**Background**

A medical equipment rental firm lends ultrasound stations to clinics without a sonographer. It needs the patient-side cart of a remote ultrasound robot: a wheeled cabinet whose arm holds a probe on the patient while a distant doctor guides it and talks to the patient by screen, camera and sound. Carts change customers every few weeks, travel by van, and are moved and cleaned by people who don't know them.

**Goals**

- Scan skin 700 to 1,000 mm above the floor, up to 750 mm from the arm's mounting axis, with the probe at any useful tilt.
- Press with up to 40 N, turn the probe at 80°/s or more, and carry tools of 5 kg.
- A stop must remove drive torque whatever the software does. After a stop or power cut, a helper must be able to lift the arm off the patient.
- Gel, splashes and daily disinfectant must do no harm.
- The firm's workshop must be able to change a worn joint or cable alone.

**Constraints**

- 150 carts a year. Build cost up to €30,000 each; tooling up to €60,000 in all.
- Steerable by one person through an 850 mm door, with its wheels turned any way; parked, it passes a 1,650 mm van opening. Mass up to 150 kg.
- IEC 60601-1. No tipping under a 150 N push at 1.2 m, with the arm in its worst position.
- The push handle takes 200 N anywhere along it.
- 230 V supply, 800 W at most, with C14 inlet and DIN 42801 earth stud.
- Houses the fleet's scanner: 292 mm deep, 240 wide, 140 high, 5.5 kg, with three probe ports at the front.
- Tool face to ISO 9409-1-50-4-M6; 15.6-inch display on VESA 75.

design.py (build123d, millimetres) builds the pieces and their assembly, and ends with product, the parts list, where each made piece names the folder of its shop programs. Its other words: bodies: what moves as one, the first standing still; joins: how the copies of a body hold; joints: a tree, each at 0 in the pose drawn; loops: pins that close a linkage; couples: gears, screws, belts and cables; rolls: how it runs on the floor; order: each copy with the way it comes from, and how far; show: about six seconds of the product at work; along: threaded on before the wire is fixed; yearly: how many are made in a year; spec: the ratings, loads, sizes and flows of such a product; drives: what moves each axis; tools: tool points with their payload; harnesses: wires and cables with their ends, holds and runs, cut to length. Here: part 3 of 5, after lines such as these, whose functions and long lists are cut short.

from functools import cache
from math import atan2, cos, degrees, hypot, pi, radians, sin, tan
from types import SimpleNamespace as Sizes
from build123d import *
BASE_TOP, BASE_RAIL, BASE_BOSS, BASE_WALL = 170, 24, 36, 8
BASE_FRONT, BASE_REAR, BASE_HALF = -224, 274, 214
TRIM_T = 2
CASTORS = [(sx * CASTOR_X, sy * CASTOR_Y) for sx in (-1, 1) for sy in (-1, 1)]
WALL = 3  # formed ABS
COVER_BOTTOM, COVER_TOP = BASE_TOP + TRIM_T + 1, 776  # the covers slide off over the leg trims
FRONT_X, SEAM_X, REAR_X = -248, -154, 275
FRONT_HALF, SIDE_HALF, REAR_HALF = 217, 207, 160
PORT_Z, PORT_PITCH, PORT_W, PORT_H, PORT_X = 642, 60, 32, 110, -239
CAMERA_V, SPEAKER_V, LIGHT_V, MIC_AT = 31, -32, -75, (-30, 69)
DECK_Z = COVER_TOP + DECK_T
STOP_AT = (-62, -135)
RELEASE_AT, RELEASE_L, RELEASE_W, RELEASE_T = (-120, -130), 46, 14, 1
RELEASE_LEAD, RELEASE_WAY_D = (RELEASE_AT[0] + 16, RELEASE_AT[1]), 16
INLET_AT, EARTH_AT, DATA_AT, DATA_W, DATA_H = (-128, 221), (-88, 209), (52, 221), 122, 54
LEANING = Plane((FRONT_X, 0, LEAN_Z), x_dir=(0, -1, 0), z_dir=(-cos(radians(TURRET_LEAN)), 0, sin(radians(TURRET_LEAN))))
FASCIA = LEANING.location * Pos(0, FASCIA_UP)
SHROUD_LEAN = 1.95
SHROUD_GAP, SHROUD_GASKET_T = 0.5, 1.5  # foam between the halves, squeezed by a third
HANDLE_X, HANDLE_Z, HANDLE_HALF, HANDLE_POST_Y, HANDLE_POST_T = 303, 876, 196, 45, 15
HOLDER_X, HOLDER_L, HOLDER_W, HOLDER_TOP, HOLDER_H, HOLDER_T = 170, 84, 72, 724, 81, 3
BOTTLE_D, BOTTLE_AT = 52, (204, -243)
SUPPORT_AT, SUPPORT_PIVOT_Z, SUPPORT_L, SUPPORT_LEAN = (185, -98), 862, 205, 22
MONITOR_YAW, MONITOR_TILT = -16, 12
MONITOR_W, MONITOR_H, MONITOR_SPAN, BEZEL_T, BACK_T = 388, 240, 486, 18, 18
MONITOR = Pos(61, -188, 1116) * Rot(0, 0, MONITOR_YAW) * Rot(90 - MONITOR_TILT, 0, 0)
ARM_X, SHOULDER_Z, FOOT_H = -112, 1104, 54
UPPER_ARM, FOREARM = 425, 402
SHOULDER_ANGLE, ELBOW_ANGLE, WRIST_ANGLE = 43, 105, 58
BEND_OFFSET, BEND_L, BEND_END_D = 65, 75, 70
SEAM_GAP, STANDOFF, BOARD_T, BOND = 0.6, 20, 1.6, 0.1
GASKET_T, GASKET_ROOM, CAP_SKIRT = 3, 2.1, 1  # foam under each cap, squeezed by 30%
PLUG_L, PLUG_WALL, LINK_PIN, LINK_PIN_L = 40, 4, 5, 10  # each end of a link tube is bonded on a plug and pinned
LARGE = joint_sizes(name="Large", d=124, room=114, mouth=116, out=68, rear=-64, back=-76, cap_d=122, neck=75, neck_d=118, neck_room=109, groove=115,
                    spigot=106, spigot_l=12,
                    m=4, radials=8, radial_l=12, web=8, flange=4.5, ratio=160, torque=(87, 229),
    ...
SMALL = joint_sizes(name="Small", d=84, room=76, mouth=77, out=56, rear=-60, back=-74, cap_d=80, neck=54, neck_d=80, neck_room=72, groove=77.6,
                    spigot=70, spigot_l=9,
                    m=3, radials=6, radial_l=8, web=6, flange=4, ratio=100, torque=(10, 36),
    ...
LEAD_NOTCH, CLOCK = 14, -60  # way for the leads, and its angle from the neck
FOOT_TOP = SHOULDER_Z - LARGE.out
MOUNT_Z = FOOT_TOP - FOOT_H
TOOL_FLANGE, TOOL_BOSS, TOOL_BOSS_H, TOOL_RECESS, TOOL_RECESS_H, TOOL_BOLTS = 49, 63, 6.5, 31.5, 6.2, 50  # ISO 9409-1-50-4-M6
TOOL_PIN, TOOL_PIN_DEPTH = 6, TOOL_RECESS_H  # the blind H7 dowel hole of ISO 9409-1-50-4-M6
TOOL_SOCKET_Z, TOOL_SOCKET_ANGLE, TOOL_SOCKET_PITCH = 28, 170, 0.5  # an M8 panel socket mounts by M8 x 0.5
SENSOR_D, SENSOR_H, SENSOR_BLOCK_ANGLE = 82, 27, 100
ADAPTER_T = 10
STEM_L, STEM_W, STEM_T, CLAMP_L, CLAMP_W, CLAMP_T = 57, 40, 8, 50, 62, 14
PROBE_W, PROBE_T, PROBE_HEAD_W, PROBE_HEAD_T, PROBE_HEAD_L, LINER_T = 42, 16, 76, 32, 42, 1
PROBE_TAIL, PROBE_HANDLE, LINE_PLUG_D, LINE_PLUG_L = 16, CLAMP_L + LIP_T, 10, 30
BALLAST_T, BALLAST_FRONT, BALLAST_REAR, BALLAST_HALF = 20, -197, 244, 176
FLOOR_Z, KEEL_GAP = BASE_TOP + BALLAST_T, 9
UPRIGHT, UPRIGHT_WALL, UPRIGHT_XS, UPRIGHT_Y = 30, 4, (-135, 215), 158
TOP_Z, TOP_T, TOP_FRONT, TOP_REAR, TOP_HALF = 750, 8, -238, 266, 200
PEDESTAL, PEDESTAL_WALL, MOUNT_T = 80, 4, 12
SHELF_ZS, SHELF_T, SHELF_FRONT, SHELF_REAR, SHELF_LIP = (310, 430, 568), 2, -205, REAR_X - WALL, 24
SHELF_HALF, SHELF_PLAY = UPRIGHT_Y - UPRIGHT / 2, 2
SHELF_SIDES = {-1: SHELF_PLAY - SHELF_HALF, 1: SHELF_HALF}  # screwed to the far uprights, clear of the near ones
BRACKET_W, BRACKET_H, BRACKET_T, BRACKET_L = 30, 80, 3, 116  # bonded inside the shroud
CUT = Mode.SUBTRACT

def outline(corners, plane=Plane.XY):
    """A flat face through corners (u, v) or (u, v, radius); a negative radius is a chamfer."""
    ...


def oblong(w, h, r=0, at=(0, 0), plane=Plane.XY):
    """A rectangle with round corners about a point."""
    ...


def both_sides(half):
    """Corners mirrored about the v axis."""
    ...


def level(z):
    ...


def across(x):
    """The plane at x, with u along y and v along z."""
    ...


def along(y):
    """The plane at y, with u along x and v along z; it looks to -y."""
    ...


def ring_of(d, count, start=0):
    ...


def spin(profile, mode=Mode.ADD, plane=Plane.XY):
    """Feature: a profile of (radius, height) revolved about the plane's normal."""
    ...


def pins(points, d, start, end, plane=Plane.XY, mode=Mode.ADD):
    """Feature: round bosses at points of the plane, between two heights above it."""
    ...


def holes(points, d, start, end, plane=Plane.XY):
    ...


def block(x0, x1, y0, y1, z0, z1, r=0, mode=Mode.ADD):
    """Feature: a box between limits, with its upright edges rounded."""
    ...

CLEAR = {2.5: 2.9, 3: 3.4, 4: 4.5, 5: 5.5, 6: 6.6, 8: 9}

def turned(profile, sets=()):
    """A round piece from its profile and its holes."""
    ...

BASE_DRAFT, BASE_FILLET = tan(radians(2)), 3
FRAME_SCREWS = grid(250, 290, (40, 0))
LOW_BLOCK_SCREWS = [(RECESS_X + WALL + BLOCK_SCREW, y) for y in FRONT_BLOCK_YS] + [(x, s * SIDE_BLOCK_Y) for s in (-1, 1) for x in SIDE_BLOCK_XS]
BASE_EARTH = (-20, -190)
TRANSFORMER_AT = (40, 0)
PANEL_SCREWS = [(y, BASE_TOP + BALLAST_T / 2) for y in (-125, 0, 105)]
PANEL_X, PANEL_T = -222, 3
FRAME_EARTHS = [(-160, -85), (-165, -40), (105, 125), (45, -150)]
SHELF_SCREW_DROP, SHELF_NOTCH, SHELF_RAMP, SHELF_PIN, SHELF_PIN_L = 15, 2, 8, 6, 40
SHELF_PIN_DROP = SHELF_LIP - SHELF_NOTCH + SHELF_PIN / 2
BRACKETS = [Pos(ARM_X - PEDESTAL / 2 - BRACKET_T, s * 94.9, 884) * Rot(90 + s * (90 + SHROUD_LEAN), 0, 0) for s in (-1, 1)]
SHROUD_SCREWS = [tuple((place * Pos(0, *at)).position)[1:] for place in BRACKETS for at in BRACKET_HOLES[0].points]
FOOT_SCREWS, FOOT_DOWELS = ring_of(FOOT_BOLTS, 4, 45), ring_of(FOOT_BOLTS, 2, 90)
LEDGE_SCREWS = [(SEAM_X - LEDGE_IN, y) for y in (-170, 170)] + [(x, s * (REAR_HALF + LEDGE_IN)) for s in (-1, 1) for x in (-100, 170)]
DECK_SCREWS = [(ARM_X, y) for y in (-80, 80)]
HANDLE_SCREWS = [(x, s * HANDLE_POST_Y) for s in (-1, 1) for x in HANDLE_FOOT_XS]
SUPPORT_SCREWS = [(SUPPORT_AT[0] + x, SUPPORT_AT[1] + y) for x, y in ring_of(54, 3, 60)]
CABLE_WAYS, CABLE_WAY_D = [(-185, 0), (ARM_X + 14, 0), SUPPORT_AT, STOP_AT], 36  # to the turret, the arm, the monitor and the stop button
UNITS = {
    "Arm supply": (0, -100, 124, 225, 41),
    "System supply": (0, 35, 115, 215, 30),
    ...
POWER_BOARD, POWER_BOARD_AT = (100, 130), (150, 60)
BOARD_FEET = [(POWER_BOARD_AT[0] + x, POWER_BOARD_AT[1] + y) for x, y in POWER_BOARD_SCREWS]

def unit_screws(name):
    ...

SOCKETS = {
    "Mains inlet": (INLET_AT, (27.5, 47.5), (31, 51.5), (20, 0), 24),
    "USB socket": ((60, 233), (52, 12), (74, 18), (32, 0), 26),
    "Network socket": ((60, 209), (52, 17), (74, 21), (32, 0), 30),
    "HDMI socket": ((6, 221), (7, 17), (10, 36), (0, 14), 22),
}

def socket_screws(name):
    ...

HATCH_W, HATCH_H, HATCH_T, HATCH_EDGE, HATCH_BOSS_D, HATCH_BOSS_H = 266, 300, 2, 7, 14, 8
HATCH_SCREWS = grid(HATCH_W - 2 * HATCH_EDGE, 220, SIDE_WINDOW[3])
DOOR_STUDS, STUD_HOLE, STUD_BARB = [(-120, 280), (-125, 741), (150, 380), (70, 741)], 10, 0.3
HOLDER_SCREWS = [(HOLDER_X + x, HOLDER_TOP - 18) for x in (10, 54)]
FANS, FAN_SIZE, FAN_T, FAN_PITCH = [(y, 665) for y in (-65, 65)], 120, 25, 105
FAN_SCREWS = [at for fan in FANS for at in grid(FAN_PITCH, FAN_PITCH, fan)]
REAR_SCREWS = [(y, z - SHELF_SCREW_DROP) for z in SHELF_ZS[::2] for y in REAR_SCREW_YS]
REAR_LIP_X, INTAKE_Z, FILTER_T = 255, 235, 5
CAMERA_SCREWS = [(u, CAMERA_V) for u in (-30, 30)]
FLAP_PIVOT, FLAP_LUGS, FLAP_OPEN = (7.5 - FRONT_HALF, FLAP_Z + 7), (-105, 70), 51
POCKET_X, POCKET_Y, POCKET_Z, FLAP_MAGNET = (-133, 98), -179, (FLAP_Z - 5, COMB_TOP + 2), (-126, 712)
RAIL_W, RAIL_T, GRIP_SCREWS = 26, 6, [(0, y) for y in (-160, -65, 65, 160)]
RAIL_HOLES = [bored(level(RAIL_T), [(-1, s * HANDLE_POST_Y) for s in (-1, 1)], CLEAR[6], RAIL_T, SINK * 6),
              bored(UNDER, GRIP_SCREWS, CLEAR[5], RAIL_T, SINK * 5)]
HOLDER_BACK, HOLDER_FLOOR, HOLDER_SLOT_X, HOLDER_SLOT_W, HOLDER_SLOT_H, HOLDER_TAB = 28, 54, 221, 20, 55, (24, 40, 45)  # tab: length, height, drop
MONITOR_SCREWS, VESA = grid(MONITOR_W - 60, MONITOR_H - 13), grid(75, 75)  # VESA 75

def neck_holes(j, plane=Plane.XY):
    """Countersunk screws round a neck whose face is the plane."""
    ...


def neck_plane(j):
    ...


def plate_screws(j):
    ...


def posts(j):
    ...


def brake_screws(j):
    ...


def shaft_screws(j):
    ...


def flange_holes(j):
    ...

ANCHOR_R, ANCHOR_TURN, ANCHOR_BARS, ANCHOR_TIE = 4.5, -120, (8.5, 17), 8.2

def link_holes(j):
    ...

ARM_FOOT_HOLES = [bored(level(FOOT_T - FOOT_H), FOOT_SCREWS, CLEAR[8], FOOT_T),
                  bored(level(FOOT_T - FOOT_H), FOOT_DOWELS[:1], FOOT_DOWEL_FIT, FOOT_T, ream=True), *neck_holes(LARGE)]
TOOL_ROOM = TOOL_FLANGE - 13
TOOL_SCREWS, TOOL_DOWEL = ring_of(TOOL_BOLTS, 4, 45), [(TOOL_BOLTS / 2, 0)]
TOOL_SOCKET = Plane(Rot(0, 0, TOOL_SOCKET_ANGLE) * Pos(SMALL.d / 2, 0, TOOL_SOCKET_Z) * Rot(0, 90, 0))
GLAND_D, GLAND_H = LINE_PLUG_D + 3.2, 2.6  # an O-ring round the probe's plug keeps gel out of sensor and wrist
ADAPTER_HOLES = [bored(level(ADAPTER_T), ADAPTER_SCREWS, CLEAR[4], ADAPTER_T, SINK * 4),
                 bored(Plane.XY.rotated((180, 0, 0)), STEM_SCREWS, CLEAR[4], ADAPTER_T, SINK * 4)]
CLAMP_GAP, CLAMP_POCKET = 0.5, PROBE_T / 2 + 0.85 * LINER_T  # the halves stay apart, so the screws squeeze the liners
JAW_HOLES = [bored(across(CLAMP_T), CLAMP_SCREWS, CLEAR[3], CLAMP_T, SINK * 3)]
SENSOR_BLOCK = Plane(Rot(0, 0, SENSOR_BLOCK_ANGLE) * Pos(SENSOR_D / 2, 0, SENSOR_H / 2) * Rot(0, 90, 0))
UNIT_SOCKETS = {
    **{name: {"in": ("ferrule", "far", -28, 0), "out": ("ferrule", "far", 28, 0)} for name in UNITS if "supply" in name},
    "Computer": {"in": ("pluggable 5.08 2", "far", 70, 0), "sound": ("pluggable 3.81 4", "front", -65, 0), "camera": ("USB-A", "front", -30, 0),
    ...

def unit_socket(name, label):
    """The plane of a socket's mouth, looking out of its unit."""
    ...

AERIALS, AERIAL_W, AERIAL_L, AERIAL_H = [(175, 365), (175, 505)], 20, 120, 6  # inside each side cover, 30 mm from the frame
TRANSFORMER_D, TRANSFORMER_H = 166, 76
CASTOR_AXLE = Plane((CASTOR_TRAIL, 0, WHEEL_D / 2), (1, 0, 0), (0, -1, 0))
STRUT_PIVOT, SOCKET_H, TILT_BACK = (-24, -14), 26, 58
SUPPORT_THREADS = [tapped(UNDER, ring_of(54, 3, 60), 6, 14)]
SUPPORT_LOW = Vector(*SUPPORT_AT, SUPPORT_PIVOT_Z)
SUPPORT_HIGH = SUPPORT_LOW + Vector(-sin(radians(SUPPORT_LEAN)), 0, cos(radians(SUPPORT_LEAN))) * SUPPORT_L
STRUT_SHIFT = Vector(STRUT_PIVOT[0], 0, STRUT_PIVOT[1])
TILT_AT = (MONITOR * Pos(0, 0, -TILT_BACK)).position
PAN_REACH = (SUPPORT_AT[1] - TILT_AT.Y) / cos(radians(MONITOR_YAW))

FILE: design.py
PAN_AT = Vector(TILT_AT.X - PAN_REACH * sin(radians(MONITOR_YAW)), SUPPORT_AT[1], TILT_AT.Z)


def pivot_pins():
    """Feature: the pins of arm and strut."""
    pins([(0, 0)], 10, -25, 25, Plane.XZ)
    pins([STRUT_PIVOT], 6, -18, 18, Plane.XZ)


def make_support_socket():
    return turned([(15, 0), (40, 0), (36, 8, 12), (34, SOCKET_H, 1), (15, SOCKET_H)], SUPPORT_THREADS)


def make_support_knuckle():
    foot = DECK_Z + SOCKET_H + 0.2 - SUPPORT_PIVOT_Z
    with BuildPart() as knuckle:
        spin([(0, foot - 20), (14.9, foot - 20), (14.9, foot), (33, foot), (29, -28, 6), (0, -28)])
        extrude(outline([(-26, -30), (20, -30), (14, 14, 10), (-33, -8, 6)], Plane.XZ), 8, both=True)
        pivot_pins()
        holes([(0, 0)], 22, foot - 20, -33)
        for s in (-1, 1):  # seam of its two shells
            extrude(outline([(s * 29, foot + 0.5), (s * 36, foot + 0.5), (s * 36, -29), (s * 24, -29)], across(-14)), 0.8, mode=CUT)
        extrude(oblong(16, 19, 5, (0, foot + 11.5), Plane.XZ), 40, mode=CUT)  # way out for the cable
    return knuckle.part


def make_support_arm():
    with BuildPart() as arm:
        extrude(outline([(-22, -20, 14), (24, -20, 20), (34, 0.3 * SUPPORT_L, 200), (24, SUPPORT_L + 8, 14), (-22, SUPPORT_L + 16, 14)], Plane.XZ),
                25, both=True)
        fillet([e for f in arm.faces().filter_by(Axis.Y) for e in f.edges()], 4)
        extrude(outline([(-30, -30), (40, -30), (40, 14), (18, 22), (18, SUPPORT_L - 20), (40, SUPPORT_L - 14), (40, SUPPORT_L + 30),
                         (-30, SUPPORT_L + 30)], Plane.XZ), 18.5, both=True, mode=CUT)
        holes([(0, 0), (0, SUPPORT_L)], 10.1, -25, 25, Plane.XZ)
        for y in (-24.4, 25):  # seam of its back cover
            extrude(oblong(0.8, SUPPORT_L + 60, 0, (14, SUPPORT_L / 2), along(y)), 0.6, mode=CUT)
    return arm.part


def make_support_strut():
    with BuildPart() as strut:
        extrude(oblong(14, SUPPORT_L + 14, 6.5, (0, SUPPORT_L / 2), Plane.XZ), 18, both=True)
        for z in (0, SUPPORT_L):
            block(-10, 10, -8.2, 8.2, z - 30, z + 30, mode=CUT)
        holes([(0, 0), (0, SUPPORT_L)], 6.1, -18, 18, Plane.XZ)
    return strut.part


def make_support_head():
    x, _, z = PAN_AT - SUPPORT_HIGH
    with BuildPart() as head:
        extrude(outline([(-33, -24, 7), (12, -10, 8), (10, 14, 6), (x + 12, z - 20), (x - 14, z - 20)], Plane.XZ), 8, both=True)
        pivot_pins()
        pins([(x, 0)], 32, z - 24, z - 15.2)
        pins([(x, 0)], 12, z - 16, z + 15)
    return head.part


def make_support_bracket():
    with BuildPart() as bracket:
        pins([(0, 0)], 32, -15, 15)
        block(-10, 10, -PAN_REACH, 0, -10, 10)
        pins([(-PAN_REACH, 0)], 24, -10, 10, Plane.YZ)
        pins([(-PAN_REACH, 0)], 8, -17, 17, Plane.YZ)
        holes([(0, 0)], 12.1, -15, 15)
    return bracket.part


def make_support_plate():
    back = -BEZEL_T - BACK_T
    with BuildPart() as plate:
        extrude(oblong(95, 95, 8, plane=level(back)), -3)
        for x in (-16.2, 10.2):
            extrude(outline(both_sides([(18, back - 2), (10, -TILT_BACK - 10, 8)]), across(x)), 6)
        holes([(0, -TILT_BACK)], 8.1, -17, 17, Plane.YZ)
        holes(VESA, CLEAR[4], back - 3, back)
    return plate.part


CLIP_RISE = 5.5


def make_probe_clip():
    """Self-adhesive open clip; the probe's cable lies along x, and pulls out by hand"""
    with BuildPart() as clip:
        block(-7, 7, -7, 7, 0, 1.5, 2)
        pins([(0, CLIP_RISE)], 8.6, -5, 5, Plane.YZ)
        holes([(0, CLIP_RISE)], 6, -5, 5, Plane.YZ)
        block(-6, 6, -2.3, 2.3, CLIP_RISE, 2 * CLIP_RISE, mode=CUT)
    return clip.part


def make_tie_mount():
    """Self-adhesive saddle for a cable tie; the bundle lies along x on its bridge."""
    with BuildPart() as mount:
        block(-9.5, 9.5, -9.5, 9.5, 0, 1.5, 2)
        block(-4, 4, -2, 2, 1.5, 5)
        block(-2, 2, -2, 2, 1.5, 3.5, mode=CUT)
    return mount.part


# ======== Where the copies stand

X, Y, Z = Vector(1, 0, 0), Vector(0, 1, 0), Vector(0, 0, 1)
HERE, FLIP = [Location()], Rot(180, 0, 0)


def frame(origin, z, x):
    return Plane(origin, x_dir=x, z_dir=z).location


def leaning(angle):
    """The direction that leans from upright toward the patient."""
    return Z * cos(radians(angle)) - X * sin(radians(angle))


def seats(plane, points):
    """Places on a plane, with z along its normal."""
    return [plane.location * Pos(*at) for at in points]


def seats_under(plane, points):
    return [at * FLIP for at in seats(plane, points)]


def on_both_sides(half, points):
    """Places on the near side and then on the far side, with z outward."""
    return seats(along(-half), points) + seats_under(along(half), points)


def mouths(sets, place=Location()):
    return [place * at for s in sets for at in seats(s.plane, s.points)]


UPPER_WAY, FORE_WAY = leaning(SHOULDER_ANGLE), leaning(SHOULDER_ANGLE + ELBOW_ANGLE)
WRIST_WAY, TOOL_WAY = (leaning(SHOULDER_ANGLE + ELBOW_ANGLE - WRIST_ANGLE + turn) for turn in (0, 90))
BASE_AT = Vector(ARM_X, 0, SHOULDER_Z)
SHOULDER_AT = BASE_AT + Y * (LARGE.neck + LARGE.out)
ELBOW_AT = SHOULDER_AT + UPPER_WAY * UPPER_ARM
PITCH_AT = ELBOW_AT - Y * (LARGE.out + BEND_OFFSET) + FORE_WAY * FOREARM
ROLL_AT = PITCH_AT + Y * (SMALL.out + SMALL.neck)
TURN_AT = ROLL_AT + WRIST_WAY * (SMALL.out + SMALL.neck)
LINKS = ["cart", "shoulder", "upper arm", "forearm", "wrist 1", "wrist 2", "tool"]


def arm_axis(name, j, at, way, neck, mate, sense, limit, posed=0):
    """A joint module: way points to its output, and mate clocks the output flange. Its range is +- limit from the straight arm."""
    return Sizes(name=name, j=j, at=at, way=way, sense=sense, range=[-limit - posed, limit - posed], case=frame(at, way, neck),
                 output=frame(at, way, mate),
                 neck=frame(at, way, neck) * neck_plane(j).location, motor=frame(at, way, neck) * Rot(0, 0, CLOCK))


AXES = [
    arm_axis("base", LARGE, BASE_AT, -Z, Y, X, Z, 180),
    arm_axis("shoulder", LARGE, SHOULDER_AT, -Y, UPPER_WAY, Z, -Y, 90, SHOULDER_ANGLE),
    arm_axis("elbow", LARGE, ELBOW_AT, -Y, -UPPER_WAY, FORE_WAY, -Y, 160, ELBOW_ANGLE),
    arm_axis("wrist pitch", SMALL, PITCH_AT, Y, -FORE_WAY, WRIST_WAY, -Y, 100, -WRIST_ANGLE),
    arm_axis("wrist roll", SMALL, ROLL_AT, WRIST_WAY, -Y, TOOL_WAY, WRIST_WAY, 180),
    arm_axis("probe turn", SMALL, TURN_AT, TOOL_WAY, -WRIST_WAY, -WRIST_WAY, TOOL_WAY, 360),
]

FOOT, BEND = Pos(ARM_X, 0, FOOT_TOP), AXES[2].output * Pos(0, 0, LARGE.out) * FLIP
TOOL = AXES[5].output * Pos(0, 0, SMALL.out)
SENSOR, ADAPTER_PLACE, STEM = (TOOL * Pos(0, 0, TOOL_FLANGE + z) for z in (0, SENSOR_H, SENSOR_H + ADAPTER_T))
LARGE_SEAMS, SMALL_SEAMS = [FOOT, *(a.neck for a in AXES[:3]), BEND], [*(a.neck for a in AXES[3:]), TOOL * FLIP]


def joint_kit(j):
    """The pieces of a joint module by what carries them, with their places in it."""
    case = {"housing": HERE, "reducer case": HERE, "reducer screw": seats(level(j.seat + j.gear_t), ring_of(j.gear_bolts, j.bolts))}
    motor = {**dict.fromkeys(("stator carrier", "stator", "end plate", "rotor bearing outer", "brake", "cap"), HERE),
             **dict.fromkeys(("driver board", "board bush"), [Pos(0, 0, j.board) * FLIP]), "cap gasket": [Pos(0, 0, j.rear - GASKET_ROOM)],
             "plate screw": seats_under(level(j.plate_end), plate_screws(j)), "brake screw": seats_under(level(j.brake_end), brake_screws(j)),
             "standoff": [at * Rot(0, 0, 30) for z in (j.plate_end, j.board - BOARD_T) for at in seats_under(level(z), posts(j))],
             "cap screw": seats_under(level(j.boss - 3), posts(j))}
    rotor = dict.fromkeys(("wave generator", "rotor shaft", "rotor", "rotor bearing inner", "brake disc", "tube bearing outer", "motor encoder"),
                          HERE)
    output = dict.fromkeys(("reducer output", "output flange", "wire tube", "tube bearing inner", "output encoder"), HERE)
    return {"case": case | {name: [Rot(0, 0, CLOCK) * at for at in places] for name, places in motor.items()},
            "rotor": {**rotor, "shaft screw": shaft_screws(j)},
            "output": {**output, "seal": [Pos(0, 0, j.out - 3.35)], "flange screw": mouths(flange_holes(j)[:1])}}


PANEL, TOP_FACE = across(PANEL_X), TOP_Z + TOP_T
EARTH_POINTS = seats(level(FLOOR_Z), FRAME_EARTHS) + seats(level(BASE_TOP), [BASE_EARTH])
BOARD_Z = SHELF_ZS[2] + SHELF_T + STANDOFF
SUPPORT_TURN = Rot(0, -SUPPORT_LEAN, 0)
SHELF_SCREWS = [(x, z - SHELF_SCREW_DROP) for z in SHELF_ZS for x in UPRIGHT_XS]
AT = {f"{j.name} {name}": [(a.output if carrier_name == "output" else a.case) * at for a in AXES if a.j is j for at in places]
      for j in (LARGE, SMALL) for carrier_name, kit in joint_kit(j).items() for name, places in kit.items()}
AT |= {f"Large grey {name}": [AT[f"Large {name}"].pop(0)] for name in ("housing", "cap")}
AT |= dict.fromkeys(("Base", "Front cover", "Near side cover", "Far side cover", "Near door", "Far door", "Rear cover", "Near shroud", "Far shroud",
                     "Probe pocket", "Flap",
                     "Cable comb", "Gel holder"), HERE)
AT |= dict.fromkeys(("Castor stem", "Castor body", "Castor pedal"), seats(Plane.XY, CASTORS))
AT |= dict.fromkeys(("Front leg trim", "Rear leg trim"), [Pos(0, 0, BASE_TOP), Pos(0, 0, BASE_TOP + TRIM_T) * FLIP])
AT |= dict.fromkeys(("Inlet panel", "Cord retainer", *SOCKETS), [PANEL.location]) | dict.fromkeys(("Fascia", "Camera"), [FASCIA])
AT |= dict.fromkeys(("Monitor bezel", "Monitor back", "Display", "Support plate"),
                    [MONITOR]) | dict.fromkeys(("Holder stem", "Clamp jaw", "Convex probe", "Line plug"), [STEM])
AT |= {name: [Pos(0, 0, SHELF_ZS[unit[0]] + SHELF_T)] for name, unit in UNITS.items()}
AT |= {
    "Castor wheels": [at * CASTOR_AXLE.location for at in AT["Castor body"]],
    "Castor tyre": [at * CASTOR_AXLE.location * Pos(0, 0, z) for at in AT["Castor body"] for z in (-27, 27)],
    "Front apron": [frame((BASE_FRONT, 0, BASE_TOP), (-1, 0, -BASE_DRAFT), -Y)],
    "Ballast plate": [Pos(0, 0, BASE_TOP)],
    "Keel plate": [Pos(0, 0, BASE_TOP - BALLAST_T)],
    "Top plate": [Pos(0, 0, TOP_Z)],
    "Pedestal": [Pos(ARM_X, 0, TOP_FACE)],
    "Arm plate": [Pos(ARM_X, 0, MOUNT_Z - MOUNT_T)],
    "Upright": [frame((x, s * UPRIGHT_Y, FLOOR_Z), Z, X * s) for x in UPRIGHT_XS for s in (-1, 1)],
    "Cross tube": [frame((UPRIGHT_XS[0], -SHELF_HALF, TOP_Z - UPRIGHT / 2), Y, X)],
    "Frame screw": seats_under(level(BASE_TOP - BASE_WALL), FRAME_SCREWS),
    "Earth washer": EARTH_POINTS,
    "Earth screw": [at * Pos(0, 0, 0.5) for at in EARTH_POINTS],
    "Cable bush": seats(level(TOP_Z), CABLE_WAYS),
    "Lead bush": seats(level(TOP_Z), [RELEASE_LEAD]),
    "Transformer": [Pos(*TRANSFORMER_AT, FLOOR_Z)],
    "Transformer screw": [Pos(*TRANSFORMER_AT, FLOOR_Z + TRANSFORMER_H)],
    "Shelf": [Pos(0, 0, z) for z in SHELF_ZS],
    "Shelf pin": [frame((x, s * (UPRIGHT_Y + UPRIGHT / 2 - SHELF_PIN_L), z - SHELF_PIN_DROP), Y * s, X)
                  for z in SHELF_ZS for x in UPRIGHT_XS for s in (-1, 1)],
    "Shelf nut": seats(along(SHELF_HALF - SHELF_T), SHELF_SCREWS),
    "Shelf screw": seats_under(along(SHELF_HALF + UPRIGHT), SHELF_SCREWS),
    "Unit nut": [at for name in UNITS for at in seats_under(level(SHELF_ZS[UNITS[name][0]]), unit_screws(name))],
    "Board nut": seats_under(level(SHELF_ZS[2]), BOARD_FEET),
    "Rear nut": seats_under(across(SHELF_REAR - SHELF_T), REAR_SCREWS),
    "Unit screw": [AT[name][0] * Pos(*at, 2) for name in UNITS for at in unit_screws(name)],
    "Board standoff": seats(level(BOARD_Z - STANDOFF), BOARD_FEET),
    "Power board": [Pos(*POWER_BOARD_AT, BOARD_Z)],
    "Board screw": seats(level(BOARD_Z + BOARD_T), BOARD_FEET),
    "Socket screw": seats_under(PANEL.offset(-3), [at for name in SOCKETS for at in socket_screws(name)]),
    "Earth stud": seats(PANEL, [EARTH_AT]),
    "Stud washer": seats(PANEL.offset(PANEL_T), [EARTH_AT]),
    "Earth nut": seats(PANEL.offset(PANEL_T + 0.7), [EARTH_AT]),
    "Panel spacer": seats(PANEL.offset(PANEL_T), PANEL_SCREWS),
    "Panel screw": seats_under(PANEL, PANEL_SCREWS),
    "Cover block": [at * Rot(0, 0, turn) for at, turn in zip(seats(level(BASE_TOP), LOW_BLOCK_SCREWS), (180, 180, -90, -90, 90, 90))],
    "Block insert": seats_under(level(BASE_TOP), LOW_BLOCK_SCREWS),
    "Block screw": seats_under(level(BASE_TOP - BASE_WALL), LOW_BLOCK_SCREWS),
    "Ledge block": [at * Rot(0, 0, turn) for at, turn in zip(seats(level(TOP_FACE), LEDGE_SCREWS), (180, 180, -90, -90, 90, 90))],
    "Ledge insert": seats_under(level(TOP_FACE), LEDGE_SCREWS),
    "Ledge screw": seats_under(level(TOP_Z), LEDGE_SCREWS),
    "Door stud": on_both_sides(SIDE_HALF, DOOR_STUDS),
    "Hatch": [along(y).location for y in (-SIDE_HALF, SIDE_HALF + HATCH_T)],
    "Hatch boss": [at * FLIP for at in on_both_sides(SIDE_HALF - WALL, HATCH_SCREWS)],
    "Hatch insert": on_both_sides(SIDE_HALF - WALL, HATCH_SCREWS),
    "Hatch screw": on_both_sides(SIDE_HALF + HATCH_T, HATCH_SCREWS),
    "Aerial": [at * FLIP for at in on_both_sides(SIDE_HALF - WALL, AERIALS)],
    "Flap pin": seats(across(FLAP_LUGS[0] - 5), [FLAP_PIVOT]) + seats_under(across(FLAP_LUGS[1] + 5), [FLAP_PIVOT]),
    "Flap magnet": seats(along(-SIDE_HALF - 3.5), [FLAP_MAGNET]),
    "Pocket magnet": seats_under(along(-SIDE_HALF - 3.5), [FLAP_MAGNET]),
    "Linear probe": [frame((0, POCKET_Y - 14, POCKET_Z[0] + 2.5 + PROBE_W / 2), -X, Y)],
    "Probe plug": [Pos(PORT_X, PORT_PITCH, PORT_Z)],
    "Holder nut": seats(along(-SIDE_HALF - HOLDER_T), HOLDER_SCREWS),
    "Holder screw": seats_under(along(WALL - SIDE_HALF), HOLDER_SCREWS),
    "Probe clip": [frame((-125, 98.88, 860), (0, 1, tan(radians(SHROUD_LEAN))), X),
                   frame((HOLDER_X + HOLDER_L + 9, HOLDER_T - SIDE_HALF - HOLDER_W, HOLDER_TOP - HOLDER_TAB[2]), Y, Z)],
    "Gel bottle": [Pos(*BOTTLE_AT, HOLDER_TOP - HOLDER_H + HOLDER_T)],
    "Fan": seats_under(across(REAR_X - WALL), FANS),
    "Fan screw": seats(across(REAR_X), FAN_SCREWS),
    "Rear screw": seats(across(REAR_X), REAR_SCREWS),
    "Filter mat": seats_under(across(REAR_X - WALL), [(0, INTAKE_Z)]),
    "Deck": [Pos(0, 0, COVER_TOP)],
    "Deck kerb": [Pos(0, 0, DECK_Z)],
    "Deck spacer": seats(level(TOP_FACE), DECK_SCREWS + HANDLE_SCREWS + SUPPORT_SCREWS),
    "Deck screw": seats(level(DECK_Z), DECK_SCREWS),
    "Deck sleeve": seats(level(COVER_TOP), HANDLE_SCREWS + SUPPORT_SCREWS),
    "Stop button": [Pos(*STOP_AT, DECK_Z)],
    "Stop head": [Pos(*STOP_AT, DECK_Z)],
    "Stop nut": seats_under(level(COVER_TOP), [STOP_AT]),
    "Release key": [Pos(0, 0, DECK_Z)],
    "Shroud gasket": [along(SHROUD_GASKET_T - SHROUD_GAP).location],
    "Shroud bracket": BRACKETS,
    "Shroud screw": seats_under(across(ARM_X - PEDESTAL / 2 - BRACKET_T), SHROUD_SCREWS),
    "Port bezel": [frame((FRONT_X, 0, PORT_Z), -X, -Y)],
    "Camera screw": [FASCIA * at for at in seats_under(level(-11), CAMERA_SCREWS)],
    "Speaker": [FASCIA * Pos(0, SPEAKER_V, -WALL)],
    "Microphone": [FASCIA * Pos(*MIC_AT, -WALL)],
    "Light strip": [FASCIA * Pos(0, LIGHT_V + 2)],
    "Handle post": [Pos(0, s * HANDLE_POST_Y) for s in (-1, 1)],
    "Handle screw": seats_under(level(TOP_Z), HANDLE_SCREWS),
    "Handle rail": [Pos(HANDLE_X, 0, HANDLE_Z)],
    "Handle grip": [Pos(HANDLE_X, 0, HANDLE_Z + RAIL_T)],
    "Rail screw": mouths(RAIL_HOLES[:1], Pos(HANDLE_X, 0, HANDLE_Z)),
    "Grip screw": mouths(RAIL_HOLES[1:], Pos(HANDLE_X, 0, HANDLE_Z)),
    "Near handle cap": [Pos(HANDLE_X, -HANDLE_HALF, HANDLE_Z + RAIL_T)],
    "Far handle cap": [Pos(HANDLE_X, HANDLE_HALF, HANDLE_Z + RAIL_T)],
    "Support socket": [Pos(*SUPPORT_AT, DECK_Z)],
    "Support screw": seats_under(level(TOP_Z), SUPPORT_SCREWS),
    "Support knuckle": [Pos(SUPPORT_LOW)],
    "Support arm": [Pos(SUPPORT_LOW) * SUPPORT_TURN],
    "Support strut": [Pos(SUPPORT_LOW + STRUT_SHIFT) * SUPPORT_TURN],
    "Support head": [Pos(SUPPORT_HIGH)],
    "Support bracket": [Pos(PAN_AT) * Rot(0, 0, MONITOR_YAW)],
    "Monitor screw": [MONITOR * at for at in seats_under(level(-BEZEL_T - BACK_T), MONITOR_SCREWS)],
    "Display screw": [MONITOR * at for at in seats_under(level(-BEZEL_T - BACK_T - 3), VESA)],
    "Arm foot": [FOOT],
    "Foot screw": mouths(ARM_FOOT_HOLES[:1], FOOT),
    "Foot dowel": seats(Plane((ARM_X, 0, MOUNT_Z - MOUNT_T)), FOOT_DOWELS),
    "Upper arm collar": [a.neck for a in AXES[1:3]],
    "Upper arm tube": [AXES[1].neck],
    "Elbow bend": [BEND],
    "Forearm collar": [AXES[3].neck],
    "Forearm tube": [AXES[3].neck],
    "Tie anchor": [a.motor * Rot(0, 0, turn) * Pos(a.j.posts / 2, 0, a.j.board - BOARD_T) * FLIP for a in AXES for turn in (60, 300, 180)],
    "Link pin": [at * Pos(0, 0, -LINK_PIN_L - 0.1) for k in (1, 3) for at in mouths(link_holes(AXES[k].j), AXES[k].neck)],
    "Large seam band": LARGE_SEAMS,
    "Large seam screw": [at for seam in LARGE_SEAMS for at in mouths(neck_holes(LARGE), seam)],
    "Small seam band": SMALL_SEAMS[:3],
    "Tool seam band": SMALL_SEAMS[3:],
    "Small seam screw": [at for seam in SMALL_SEAMS for at in mouths(neck_holes(SMALL), seam)],
    "Tool ring": [TOOL],
    "Tool tie mount": [TOOL * Rot(0, 0, TOOL_SOCKET_ANGLE) * Pos(19, 0, TOOL_ROOM) * FLIP],
    "Tool socket": [TOOL * TOOL_SOCKET.location],
    "Sensor plug": [TOOL * TOOL_SOCKET.location * Rot(0, 0, 180)],
    "Force sensor": [SENSOR],
    "Sensor screw": [SENSOR * Pos(*at, 8) for at in TOOL_SCREWS],
    "Sensor dowel": [SENSOR * Pos(*TOOL_DOWEL[0], -TOOL_PIN_DEPTH)],
    "Holder adapter": [ADAPTER_PLACE],
    "Adapter screw": mouths(ADAPTER_HOLES[:1], ADAPTER_PLACE),
    "Stem screw": mouths(ADAPTER_HOLES[1:], ADAPTER_PLACE),
    "Clamp liner": [STEM * frame((s * CLAMP_POCKET, 0, STEM_L + CLAMP_L / 2), X * -s, Z) for s in (-1, 1)],
    "Clamp lip": [STEM * Pos(0, 0, STEM_L + CLAMP_L) * Rot(0, 0, turn) for turn in (180, 0)],
    "Plug seal": [ADAPTER_PLACE * Pos(0, 0, GLAND_H / 2)],
    "Plug screw": [STEM * frame((-LINE_PLUG_D / 2 - 8, 0, PROBE_TAIL - 3), -X, Y)],
    "Jaw screw": mouths(JAW_HOLES, STEM),
}


def every(*names):
    return [f"{name}-{k + 1}" for name in names for k in range(len(AT[name]))]


def share(name, k, parts):
    """The k-th of so many equal shares of a piece's copies."""
    copies = every(*(kind for kind in reversed(AT) if kind.replace("grey ", "") == name))
    return copies[k * len(copies) // parts:(k + 1) * len(copies) // parts]


def of_joint(k, *names):
    return [copy for name in names for copy in share(f"{AXES[k].j.name} {name}", k % 3, 3)]


def xyz(point):
    return [round(v, 4) + 0 for v in Vector(point)]


# ======== Wiring
# 230 V: fused inlet -> isolating transformer (1000 VA) -> three supplies; frame, base, inlet panel and supplies each have an earth wire.
# 48 V, 10 A, arm supply: power board (slow 8 A fuse, soft-start switch) -> +48V of the arm bus -> three large drivers -> slow 2 A fuse at the
#     elbow -> three small drivers. The controller keeps the arm under 450 W; the shunt regulator takes up what the motors give back, at 54 V.
#     Each driver feeds its motor (J3), and reads both code discs with sensors on its underside; commands come by CAN on the bus. The large
#     drivers also read their winding's thermistor (J6); at 110 C the controller parks the joint on its brake.
# 24 V, 0.1 A, converter on the last driver (60 V in at most): J5 -> tool bus -> tool socket -> force sensor.
# 48 V, 0.8 A, arm supply: power board (1.5 A fuse, two monitored force-guided relays that the stop button's two contacts hold) -> SAFE of the arm
#     bus -> each driver's brake (J4) and gate supply. Without it no motor has torque and every brake closes, whatever the bus and the firmware do.
# 48 V, 0.8 A, release battery, while the key on the deck is held: power board -> FREE of the arm bus -> all six brakes, so that a hand takes the
#     arm off the patient after a stop or a power cut. Base and wrist swing free. At shoulder and elbow FREE also shorts the windings (switch SW1):
#     these yield to a steady lift, but sink by under 2 degrees a second if nobody carries the arm.
# 12 V, 16 A, system supply: power board -> computer (8 A fuse), scanner (3 A), router, fans and light bar (2 A); camera, speaker, microphone and
#     display hang on the computer, and four aerials on the router.
# 5 V, 0.5 A, the computer's isolated USB port -> probe line -> the arm's probe, which forms its own image. The scanner serves the second probe.
# 24 V, 4 A, control supply: power board (2 A fuse) -> release battery and arm controller. The controller enables the relays through a transistor,
#     and only after their NC contacts have shown that both dropped.

# Free lengths of each harness, run by run
LENGTHS = {
    "base motor": [90], "base brake": [50], "shoulder motor": [90], "shoulder brake": [50], "elbow motor": [90], "elbow brake": [50],
    "wrist pitch motor": [75],
    "wrist pitch brake": [45], "wrist roll motor": [75], "wrist roll brake": [45], "probe turn motor": [75], "probe turn brake": [45],
    "base bus": [250, 550, 50], "shoulder bus": [38, 345, 50], "upper arm bus": [38, 635, 38], "forearm bus": [33, 705, 21],
    "wrist 1 bus": [29, 272, 20], "wrist 2 bus": [29, 280, 21], "tool bus": [55, 190, 15],
    "base thermistor": [65], "shoulder thermistor": [65], "elbow thermistor": [65],
    "probe line 1": [95, 255, 545, 40], "probe line 2": [43, 350, 40], "probe line 3": [43, 635, 43], "probe line 4": [40, 710, 24],
    "probe line 5": [25, 280, 24], "probe line 6": [25, 280, 24], "probe line 7": [25, 230], "sensor lead": [60],
    "aerial 1": [205], "aerial 2": [155], "aerial 3": [205], "aerial 4": [155],
    "supplies": [120, 145, 30, 95, 210, 160], "release battery": [145, 145, 145], "stop button": [240, 95, 34, 60, 140],
    "mains": [95, 120], "earth": [50], "equipotential": [70], "isolated mains": [130, 22, 51, 140, 105, 115, 160, 55],
    "computer supply": [130, 37, 140, 195], "controller": [195, 150], "scanner": [130], "fans": [45, 65, 50],
    "light bar": [315, 305],
    "sound": [160, 245, 145, 60, 170], "camera": [200, 240, 275], "video": [225, 125, 62], "network 1": [275, 125, 68], "usb 1": [285, 125, 66],
    "usb 2": [335, 125, 66], "network 2": [350, 125, 68], "controller link": [120], "router link": [260], "scanner link": [165, 125],
    "monitor": [195, 425, 73, 170],
    "base earth": [165], "shunt": [125], "probe": [405, 720, 610]}
AT["Tie mount"], TIE_FACES, HARNESSES = [], [], []


def end(on, by, at, out, row=None, **more):
    return {"on": on if on[-1].isdigit() else f"{on}-1", "by": by, "at": xyz(at), "out": xyz(out), **({"row": xyz(row)} if row else {}), **more}


def saddle(on, at, up, way, d=5):
    """A tie mount on a face, and the hold that it gives a bundle."""
    AT["Tie mount"].append(frame(at, up, way))
    TIE_FACES.append(on)
    return {"tie": f"Tie mount-{len(AT['Tie mount'])}", "at": xyz(Vector(at) + up * (5.2 + d / 2)), "along": xyz(way)}


def on_lip(shelf, x, side, d=5):
    return saddle(f"Shelf-{shelf + 1}", (x, SHELF_SIDES[side], SHELF_ZS[shelf] - 13), Y * side, Z, d)


def overhead(x, y, way, d=4):
    return saddle("Top plate-1", (x, y, TOP_Z), -Z, way, d)


def fork(at, way):
    return {"at": xyz(at), "along": xyz(way)}


def terminal(name, label, **more):
    mouth = unit_socket(name, label)
    return end(name, UNIT_SOCKETS[name][label][0], AT[name][0].position + mouth.origin, mouth.z_dir, mouth.x_dir, **more)


def power_plug(ref):
    return {"board": "Power board-1", "ref": ref}


def harness(name, after, ends, *runs, cover=None, **content):
    """Runs list ends, holds and points in turn; LENGTHS has the free length that follows each end or hold."""
    holds, lengths, laid = {}, iter(LENGTHS.get(name, ())), []
    for run in runs:
        via = []
        for item in run:
            if isinstance(item, dict):
                key = next((k for k, hold in holds.items() if hold is item), f"h{len(holds) + 1}")
                holds[key], item = item, key
            via += [item] if isinstance(item, str) else [xyz(item)]
        via = [step for item in via[:-1] for step in ([item, next(lengths, 0)] if isinstance(item, str) else [item])] + via[-1:]
        laid.append({"via": via, "cover": cover} if cover else via)
    HARNESSES.append({"name": name, "after": after, "ends": ends, "holds": holds, "runs": laid, **content})


def ready_made(name, after, kind, d, first, last, *way):
    harness(name, after, {"a": first, "b": last}, ["a", *way, "b"], cables=[{"kind": kind, "d": d, "from": "a", "to": "b"}])


def spot(place, *point):
    return (place * Pos(*point)).position


def notch_radius(j):
    return (j.brake_d + j.room) / 4


def anchor_tie(k, n, bar, d):
    """A tie on one of a joint's three anchors, at its lower or upper bar."""
    place = AT["Tie anchor"][3 * k + n] * Rot(0, 0, ANCHOR_TURN)
    return {"tie": f"Tie anchor-{3 * k + n + 1}", **fork(spot(place, ANCHOR_TIE, -ANCHOR_R - 0.2 - d / 2, ANCHOR_BARS[bar]), place.x_axis.direction)}


def down_tube(k):
    j = AXES[k].j
    return [spot(AXES[k].motor, 0, 0, z) for z in (j.board - 9, j.board + 5, 0, j.out + j.flange + 3)]


def down_notch(k):
    a = AXES[k]
    j, r = a.j, notch_radius(a.j)
    return [spot(a.motor, r + 1, 1, j.board - 6), spot(a.motor, r + 1.5, 2, j.plate_end), spot(a.case, 0.95 * r, -0.55 * r, -3),
            spot(a.case, j.neck - 13, -4, 0)]


def tube_way(k):
    """From a driver's J1 by a tie to the axis, and down the wire tube; the twist is taken up beyond the tie."""
    j = AXES[k].j
    return [anchor_tie(k, 1, 1, 4), spot(AXES[k].motor, 0.17 * j.posts, -0.12 * j.posts, j.board - 21), *down_tube(k)]


def neck_way(k):
    """From a driver's J2 by a tie through the notches, and into the neck."""
    j, r = AXES[k].j, notch_radius(AXES[k].j)
    return [anchor_tie(k, 0, 1, 4), spot(AXES[k].motor, 0.75 * r, 0.45 * r, j.board - 21), *down_notch(k)]


def probe_way(k, side):
    """From the probe line's plug pair above a driver, by a tie, into the joint's neck or down its wire tube."""
    j, r = AXES[k].j, notch_radius(AXES[k].j)
    if side == "neck":
        return [anchor_tie(k, 0, 0, 3), spot(AXES[k].motor, 0.62 * r, 0.3 * r, j.board - 12), *down_notch(k)]
    return [anchor_tie(k, 2, 0, 3), spot(AXES[k].motor, -0.35 * r, -0.3 * r, j.board - 17), *down_tube(k)]


PAIR_ANGLE, PAIR_REACH = 130, 0.375  # of the plug pair between two anchors; the reach is a share of the posts' circle


def probe_plug(k, side, mates):
    """One half of that pair. No other plug of the arm has four ways in two rows."""
    j = AXES[k].j
    place = AXES[k].motor * Rot(0, 0, PAIR_ANGLE) * Pos(PAIR_REACH * j.posts, 0, j.board - BOARD_T - ANCHOR_BARS[0])
    return {"by": "DF11 2x2", "body": LINKS[k + (k < 2)], "at": xyz(place.position), "row": xyz(place.x_axis.direction),
            "out": xyz(place.y_axis.direction * (1 if side == "tube" else -1)), "mates": mates}


ARM_NETS = ("+48V", "GND", "CANH", "CANL", "+48V", "GND", "SAFE", "FREE")
WRIST_NETS, TOOL_NETS = ("+48V_W", *ARM_NETS[1:4], *ARM_NETS[6:]), ("+24V_T", *ARM_NETS[1:4])


def bus_wires(nets, gauge, amps, brakes):
    """Fine-stranded wires with no jacket, which bear twist."""
    fine = max(gauge, 26)
    wires = {"+48V": (gauge, "red", amps), "GND": (gauge, "black", amps), "CANH": (fine, "yellow", 0.1), "CANL": (fine, "green", 0.1),
             "SAFE": (26, "orange", 0.13 * brakes), "FREE": (26, "violet", 0.13 * brakes)}
    wires["+48V_W"] = wires["+24V_T"] = wires["+48V"]
    return [[net, f"a.{k}", f"b.{k}", "AWG{} PTFE flex {}".format(*wires[net]), wires[net][2]] for k, net in enumerate(nets, 1)]


def pair(first, last, nets, size, amps, pin=1):
    return [[net, f"{first}.{pin + k}", f"{last}.{k + 1}", f"{size} {colour}", amps]
            for k, (net, colour) in enumerate(zip(nets, ("brown", "blue") if nets[0][0] == "L" else ("red", "black")))]


def driver_plug(k, ref):
    """J1 passes down the wire tube, so that a joint comes off with its tail."""
    return {"board": of_joint(k, "driver board")[0], "ref": ref, "fitted_in_place": ref == "J3" or ref == "J2" and AXES[k].j is SMALL}


# Motor, brake and thermistor leads of each joint
for k, a in enumerate(AXES):
    j, r, plugs, outward, sideways = a.j, notch_radius(a.j), a.j.plugs, a.motor.x_axis.direction, a.motor.y_axis.direction
    board, lead_z = of_joint(k, "driver board")[0], j.carrier_end + 3.5
    harness(f"{a.name} motor", board, {"a": driver_plug(k, "J3"),
                                       "b": end(of_joint(k, "stator")[0], "lead", spot(a.motor, j.stator / 2 - j.rim, -3, lead_z), outward,
                                                sideways, pitch=1.5)},
            ["a", *(spot(a.motor, *p) for p in (((r + plugs["J3"][0]) / 2, -plugs["J3"][1] / 2 - 2, j.back + 11), (r - 1, -4, j.board - 4),
                                                (r - 1, -3.5, j.plate_end))), "b"],
            wires=[[net, f"a.{n + 1}", f"b.{n + 1}", f"AWG{18 if j is LARGE else 22} PTFE {colour}", 8.7 if j is LARGE else 1.9]
                   for n, (net, colour) in enumerate(zip("WVU", ("black", "white", "red")))])
    harness(f"{a.name} brake", board, {"a": driver_plug(k, "J4"),
                                       "b": end(of_joint(k, "brake")[0], "lead", spot(a.motor, j.brake_d / 2 - 0.4, 5, j.brake_end + 5), outward,
                                                sideways, pitch=1)},
            ["a", *(spot(a.motor, *p) for p in (((r + plugs["J4"][0]) / 2, 2.5 - plugs["J4"][1] / 2, j.board - 15), (r - 1, 5, j.board - 2))), "b"],
            wires=pair("a", "b", ("COIL", "BRAKE"), "AWG26 PTFE", 0.13))
    if j is LARGE:
        sensor = end(of_joint(k, "stator")[0], "lead", spot(a.motor, j.stator / 2 - j.rim, 3, lead_z), outward, sideways, pitch=1)
        harness(f"{a.name} thermistor", board, {"a": driver_plug(k, "J6"), "b": sensor},
                ["a", *(spot(a.motor, *p) for p in ((r - 9, 1, j.board - 16), (r - 4, 0.5, j.board - 2), (r - 2.5, 1.5, j.plate_end))), "b"],
                wires=pair("a", "b", ("HEAT", "GND"), "AWG28 PTFE", 0.01), cover="twisted")

# The arm bus, from the power board through every joint to the tool. Each length is threaded and tied as the next joint is offered up.
# From the elbow on the wires lie loose, so that each twists by itself; only the two CAN wires are laid round each other.
CABINET, BOARD_TOP, PLUG, SENSOR_LEAD = "Arm foot-1", BOARD_Z + 45, AT["Sensor plug"][0], SENSOR * SENSOR_BLOCK.location
ROUND_BEND = [spot(BEND, 18, 0, -48), spot(BEND, BEND_L, 0, -BEND_OFFSET)]
for k, (name, first, last, way, gauge, amps) in enumerate((
        ("base", power_plug("J2"), driver_plug(0, "J1"), [(112, 8, 690), (60, 6, 738), overhead(-25, 0, X), (-86, 0, 740), (ARM_X + 12, 0, 770),
                *tube_way(0)[::-1]], 20, 4.5),
        ("shoulder", driver_plug(0, "J2"), driver_plug(1, "J1"), neck_way(0) + tube_way(1)[::-1], 20, 4.5),
        ("upper arm", driver_plug(1, "J2"), driver_plug(2, "J2"), neck_way(1) + neck_way(2)[::-1], 20, 3),
        ("forearm", driver_plug(2, "J5"), driver_plug(3, "J2"), tube_way(2) + ROUND_BEND + neck_way(3)[::-1], 22, 1.7),
        ("wrist 1", driver_plug(3, "J1"), driver_plug(4, "J2"), tube_way(3) + neck_way(4)[::-1], 24, 1.1),
        ("wrist 2", driver_plug(4, "J1"), driver_plug(5, "J2"), tube_way(4) + neck_way(5)[::-1], 24, 0.6))):
    harness(f"{name} bus", f"@{AXES[k].name} module", {"a": first, "b": last}, ["a", *way, "b"],
            wires=bus_wires(ARM_NETS if k < 3 else WRIST_NETS, gauge, amps, 6 - k), cover="twisted" if k < 3 else None)

TOOL_TIE = {"tie": "Tool tie mount-1", "after": "Tool socket-1", **fork(spot(AT["Tool tie mount"][0], 0, 0, 6.5), PLUG.z_axis.direction)}
harness("tool bus", "@tool ring", {"a": driver_plug(5, "J5"),
                                   "b": end("Tool socket", "lead", spot(PLUG, 0, 0, -9), -PLUG.z_axis.direction, PLUG.y_axis.direction, pitch=1.5)},
        ["a", spot(AXES[5].motor, -4, -25, SMALL.board - 19), *tube_way(5), TOOL_TIE, "b"], wires=bus_wires(TOOL_NETS, 28, 0.1, 0))

# The probe line is seven lengths that are laid with the bus, with a plug pair under each cap. A plug passes bush and wire tube, so that a board,
#     a joint or a worn length comes off alone. Each data wire is a micro-coax, whose screen is spliced to the 0 V wire behind each plug.
# Where the way along a joint's axis is short, the wires lie loose. The probe's turn twists them by 2000 degrees a metre (360 on 180 mm), the
#     wrist's roll by 1570, the other joints by under 900. The 0.5 mm coax of the last two lengths bears 3600, the 1.13 mm coax 1590, the supply
#     wires 2990, and the tool bus's wires 4400. The line is 3.8 m long, and loses 0.23 V.
for k in range(len(AXES) + 1):
    if k == 0:
        first = terminal("Computer", "probe")
        way = [on_lip(2, -80, 1, 3), (-80, 140, 720), overhead(-88, 70, Y, 3), (-94, 22, 738), (ARM_X + 14, 6, 770)]
    else:
        side = "neck" if k < 3 else "tube"
        first, way = probe_plug(k - 1, side, f"probe line {k}.b"), probe_way(k - 1, side) + ROUND_BEND * (k == 3)
    if k < len(AXES):
        side = "tube" if k < 2 else "neck"
        last = probe_plug(k, side, f"probe line {k + 2}.a")
        after, way, contacts = f"@{AXES[k].name} module", way + probe_way(k, side)[::-1], "1234"
    else:
        last = end("Convex probe", "M8 4", spot(STEM, 0, 0, PROBE_TAIL - LINE_PLUG_L), -TOOL_WAY, drawn="Line plug-1")
        after, way, contacts = "@probe holder", [*way, SENSOR.position], "1243"
    harness(f"probe line {k + 1}", after, {"a": first, "b": last}, ["a", *way, "b"], cover="twisted" if k in (0, 2) else None,
            wires=[[net, f"a.{n + 1}", f"b.{contacts[n]}", f"AWG22 PTFE flex {colour}", 0.5]
                   for n, net, colour in ((0, "USB_5V", "brown"), (3, "USB_0V", "blue"))],
            cables=[{"kind": "screened torsion cable", "d": 1.13 if k < 5 else 0.5, "from": "a", "to": "b",
                     "cores": [[net, str(n + 1), contacts[n], colour, 0.02]]} for n, net, colour in ((1, "D-", "white"), (2, "D+", "green"))])

ready_made("sensor lead", "Sensor plug-1", "4x0.14 cable", 3.2,
           end("Tool socket", "M8 4", spot(PLUG, 17, 0, 8), PLUG.x_axis.direction, drawn="Sensor plug-1"),
           end("Force sensor", "mould", spot(SENSOR_LEAD, 0, 11, 4), SENSOR_LEAD.y_axis.direction),
           spot(SENSOR * Rot(0, 0, 150), SENSOR_D / 2 + 8, 0, 14))

INLET_X, EARTH_WIRE = PANEL_X + SOCKETS["Mains inlet"][4], "1.5 mm2 green-yellow"
PRIMARY_WAY = Vector(-cos(radians(45)), -sin(radians(45)))
COIL_AT = Vector(*TRANSFORMER_AT, FLOOR_Z + 25)
harness("mains", CABINET, {"a": end("Mains inlet", "spade 4.8", (INLET_X, INLET_AT[0], INLET_AT[1] + 12), X, Y, pitch=12),
                           "b": end("Transformer", "lead", COIL_AT + PRIMARY_WAY * (TRANSFORMER_D / 2), PRIMARY_WAY, Z, pitch=4)},
        ["a", saddle("Ballast plate-1", (-105, -122, FLOOR_Z), Z, X), "b"], cover="sleeve", wires=pair("a", "b", ("L", "N"), "1 mm2", 3.5))
harness("earth", CABINET, {"a": end("Mains inlet", "spade 4.8", (INLET_X, INLET_AT[0], INLET_AT[1] - 14), X),
                           "b": end("Earth screw-1", "ring M4", (*FRAME_EARTHS[0], FLOOR_Z), -Y, Z)},
        ["a", "b"], wires=[["PE", "a.1", "b.1", EARTH_WIRE]])
harness("equipotential", CABINET, {"a": end("Earth nut", "ring M6", (PANEL_X + PANEL_T, *EARTH_AT), Y, X),
                                   "b": end("Earth screw-2", "ring M4", (*FRAME_EARTHS[1], FLOOR_Z), -X, Z)},
        ["a", "b"], wires=[["PE", "a.1", "b.1", EARTH_WIRE]])
harness("base earth", CABINET, {"a": end("Earth screw-4", "ring M4", EARTH_POINTS[3].position, -X, Z),
                                "b": end("Earth screw-5", "ring M4", EARTH_POINTS[4].position, -X, Z)},
        ["a", (-45, -155, 200), (-62, -184, 192), "b"], wires=[["PE", "a.1", "b.1", EARTH_WIRE]])

SUPPLIES = {"s48": "Arm supply", "s12": "System supply", "s24": "Control supply"}
MAINS_TIE, MAINS_FORK, DC_FORK = on_lip(0, 30, 1, 9), fork((30, 153, 318), Z), fork((95, 154, 388), Z)
harness("isolated mains", CABINET,
        {"t": end("Transformer", "lead", COIL_AT + Y * (TRANSFORMER_D / 2), Y, X, pitch=3),
         "e": end("Earth screw-3", "ring M4", (*FRAME_EARTHS[2], FLOOR_Z), -X, Z),
         **{key: terminal(name, "in", pitch=7.5) for key, name in SUPPLIES.items()}},
        ["t", (34, 140, 240), MAINS_TIE, MAINS_FORK, "s12"], ["e", (50, 140, 230), MAINS_TIE],
        [MAINS_FORK, (5, 168, 330), saddle("Shelf-1", (-45, SHELF_HALF, SHELF_ZS[0] - 13), Y, X, 7), (-92, 152, 320), (-112, 134, 334), "s48"],
        [MAINS_FORK, (55, 178, 332), (118, 165, 320), saddle("Shelf-1", (127, 122, SHELF_ZS[0] + SHELF_T), Z, Y, 6), "s24"],
        cover="sleeve", wires=[w for n, key in enumerate(SUPPLIES) for w in pair("t", key, ("L1", "L2"), "0.75 mm2", 2, 2 * n + 1)] +
              [["PE", a, b, "0.75 mm2 green-yellow"] for a, b in (("e.1", "s48.3"), ("s48.3", "s12.3"), ("s12.3", "s24.3"))])

# Direct current, stop button and turret
harness("supplies", CABINET, {"a": power_plug("J1"), **{key: terminal(name, "out", pitch=7.5) for key, name in SUPPLIES.items()}},
        ["a", (130, 135, BOARD_TOP), on_lip(2, 120, 1, 10), on_lip(1, 95, 1, 10), DC_FORK, (80, 135, 335), "s12"],
        [DC_FORK, (50, 160, 364), (-55, 145, 352), "s48"],
        [DC_FORK, (130, 148, 360), (178, 110, 335), "s24"], cover="braid",
        wires=[wire for n, (key, net, size, amps) in enumerate((("s48", "+48V_IN", "AWG16", 9.4), ("s24", "+24V", "AWG16", 1.2),
                                                                ("s12", "+12V", "AWG14", 8)), 1)
               for wire in ([net, f"a.{n + 3}", f"{key}.1", f"{size} silicone red", amps],
                            ["GND", f"a.{n}", f"{key}.2", f"{size} silicone black", amps])])
LOW_FORK = fork((165, 151, 520), Z)
harness("computer supply", CABINET, {"a": power_plug("J5"), "c": terminal("Computer", "in"), "r": terminal("Router", "in")},
        ["a", (169, 135, BOARD_TOP), on_lip(2, 165, 1), LOW_FORK, (172, 125, 460), "r"], [LOW_FORK, (120, 135, 495), (35, 132, 470), "c"],
        wires=pair("a", "c", ("+12V_A", "GND"), "AWG18", 5) + pair("a", "r", ("+12V_C", "GND"), "AWG20", 0.7, 3))
harness("controller", CABINET, {"a": power_plug("J4"), "b": terminal("Arm controller", "in")},
        ["a", (178, 95, BOARD_TOP + 5), (150, 140, BOARD_TOP), on_lip(2, 143, 1), (130, 146, 480), "b"],
        wires=[[net, f"a.{n + 1}", f"b.{n + 1}", f"AWG22 {colour}", 0.7 if n < 2 else 0.1]
               for n, (net, colour) in enumerate(zip(("+24V_A", "GND", "CANH", "CANL", "ENABLE", "CHECK", "SAFE_LEVEL", "BUS_LEVEL"),
                       ("red", "black", "yellow", "green", "orange", "grey", "white", "violet")))])
harness("scanner", CABINET, {"a": power_plug("J6"), "b": terminal("Scanner", "in")}, ["a", (150, -28, BOARD_TOP - 8), "b"],
        wires=pair("a", "b", ("+12V_B", "GND"), "AWG22", 1.7))
harness("release battery", CABINET, {"a": power_plug("J10"), "b": terminal("Release battery", "in")},
        ["a", (186, 135, BOARD_TOP), on_lip(2, 187, 1, 4), on_lip(1, 187, 1, 4), (192, 135, 385), (228, 112, 345), "b"],
        wires=pair("a", "b", ("+24V_A", "GND"), "AWG22", 0.5) +
              [["FREE", "a.3", "b.3", "AWG22 violet", 0.8], ["KEY", "a.4", "b.4", "AWG22 grey", 0.01]])
harness("shunt", CABINET, {"a": power_plug("J9"), "b": terminal("Shunt regulator", "in")}, ["a", (208, 112, BOARD_TOP - 8), (225, 105, 596), "b"],
        wires=pair("a", "b", ("+48V", "GND"), "AWG18", 3))
FAN_FORK = fork((205, 30, BOARD_TOP), X)
harness("fans", "Stop nut-1", {"a": power_plug("J7"),
                               **{f"f{n + 1}": end(f"Fan-{n + 1}", "JST PH 2", (REAR_X - WALL - FAN_T, y * 12 / 65, z - 42), -X, Z)
                                  for n, (y, z) in enumerate(FANS)}},
        ["a", FAN_FORK, "f1"], [FAN_FORK, "f2"], wires=[w for n in (1, 2) for w in pair("a", f"f{n}", ("+12V_C", "GND"), "AWG24", 0.2, 2 * n - 1)])
KEY_FORK = fork((-22, STOP_AT[1], 741), X)
harness("stop button", "Stop nut-1", {"a": power_plug("J3"), "b": end("Stop button", "solder", (*STOP_AT, DECK_Z - 34), -Z, Y, pitch=3),
                                      "k": end("Release key", "JST GH 2", (*RELEASE_LEAD, DECK_Z - RELEASE_T), -Z, Y)},
        ["a", (146, -20, 660), (140, -110, 730), overhead(100, STOP_AT[1], X), overhead(10, STOP_AT[1], X), KEY_FORK, (-48, STOP_AT[1], 728), "b"],
        [KEY_FORK, (-55, -145, 722), (-95, -135, 730), "k"], cover="sleeve",
        wires=[[net, f"a.{n + 1}", f"b.{n + 1}", f"AWG24 {'yellow' if n % 2 else 'red'}", 0.1]
               for n, net in enumerate(("FEED", "STOP1", "FEED", "STOP2"))] + pair("a", "k", ("KEY", "GND"), "AWG26", 0.01, 5))
INWARD = -LEANING.z_dir
harness("light bar", CABINET, {"a": power_plug("J8"), "b": end("Light strip", "JST PH 2", spot(FASCIA, -22, LIGHT_V + 2, -6), INWARD, Y)},
        ["a", (165, 25, 700), (70, 42, 738), overhead(-20, 45, X, 3), (UPRIGHT_XS[0], 35, 715), (-180, 10, 735), (-185, 7, 765), (-190, 20, 800),
         "b"], wires=pair("a", "b", ("+12V_C", "GND"), "AWG24", 0.1))
SOUND_FORK = fork((-176, -8, 815), Z)
harness("sound", CABINET, {"a": terminal("Computer", "sound"), "s": end("Speaker", "JST XH 2", spot(FASCIA, 0, SPEAKER_V, -WALL - 16), INWARD, Y),
                           "m": end("Microphone", "JST GH 2", spot(FASCIA, *MIC_AT, -WALL - 4.5), INWARD, Y)},
        ["a", (-188, -110, 470), on_lip(2, -168, -1, 4), (-170, -140, 715), overhead(-174, -75, Y), (-177, -22, 740), (-179, -5, 758), SOUND_FORK,
         "s"], [SOUND_FORK, (-172, 22, 910), "m"], cover="twisted",
        wires=pair("a", "s", ("SPK+", "SPK-"), "AWG24", 0.5) + pair("a", "m", ("MIC+", "MIC-"), "AWG26", 0.01, 3))
ready_made("camera", CABINET, "USB cable", 3.5, terminal("Computer", "camera"), end("Camera", "JST GH 5", spot(FASCIA, 0, CAMERA_V, -20), INWARD, Y),
           (-212, -70, 466), (-200, -140, 500), on_lip(2, -192, -1, 3.5), (-193, -142, 710), overhead(-195, -80, Y, 3.5), (-193, -28, 734),
           (-191, -4, 756), (-190, -14, 800), (-178, -22, 870))

# Data cables
for label, name, shift, kind, d in (("video", "HDMI socket", 0, "HDMI cable", 5), ("network 1", "Network socket", -16, "Cat6", 5),
                                    ("usb 1", "USB socket", -16, "USB cable", 4),
                                    ("usb 2", "USB socket", 16, "USB cable", 4), ("network 2", "Network socket", 16, "Cat6", 5)):
    (y, z), depth, inner = SOCKETS[name][0], SOCKETS[name][4], terminal("Computer", label)
    x = inner["at"][0]
    ready_made(label, CABINET, kind, d, end(name, inner["by"], (PANEL_X + depth, y + shift, z), X, Y if shift else Z), inner,
               (0.5 * x - 72, y + shift - 45, z + 10), (0.7 * x - 42, -75, 242), (x - 5, -125, 250), on_lip(0, x, -1, d), on_lip(1, x, -1, d))
ready_made("controller link", CABINET, "Cat6", 5, terminal("Computer", "controller"), terminal("Arm controller", "link"), (62, -146, 449))
ready_made("router link", CABINET, "Cat6", 5, terminal("Computer", "router"), terminal("Router", "link"), (40, -160, 448), (130, -150, 448))
ready_made("scanner link", CABINET, "USB cable", 4, terminal("Computer", "scanner"), terminal("Scanner", "link"),
           (45, -150, 490), on_lip(2, 115, -1, 4), (128, -125, 610))
for k, at in enumerate(AT["Aerial"]):
    side, (x, _, z) = (-1, 1)[k // 2], at.position
    way = [(x + 4, side * 125, z - 35)] if k % 2 else [(x + 20, side * 112, 449), (x, side * 160, 440), (x, side * 172, z + 25)]
    ready_made(f"aerial {k + 1}", ("@near cover", "@far cover")[k // 2], "RG178 coax", 1.8, terminal("Router", f"aerial {k + 1}"),
               end(f"Aerial-{k + 1}", "mould", spot(at, 0, 0, AERIAL_H), at.z_axis.direction), *way)
KNUCKLE_Z, STRUT = DECK_Z + SOCKET_H + 12, AT["Support strut"][0]
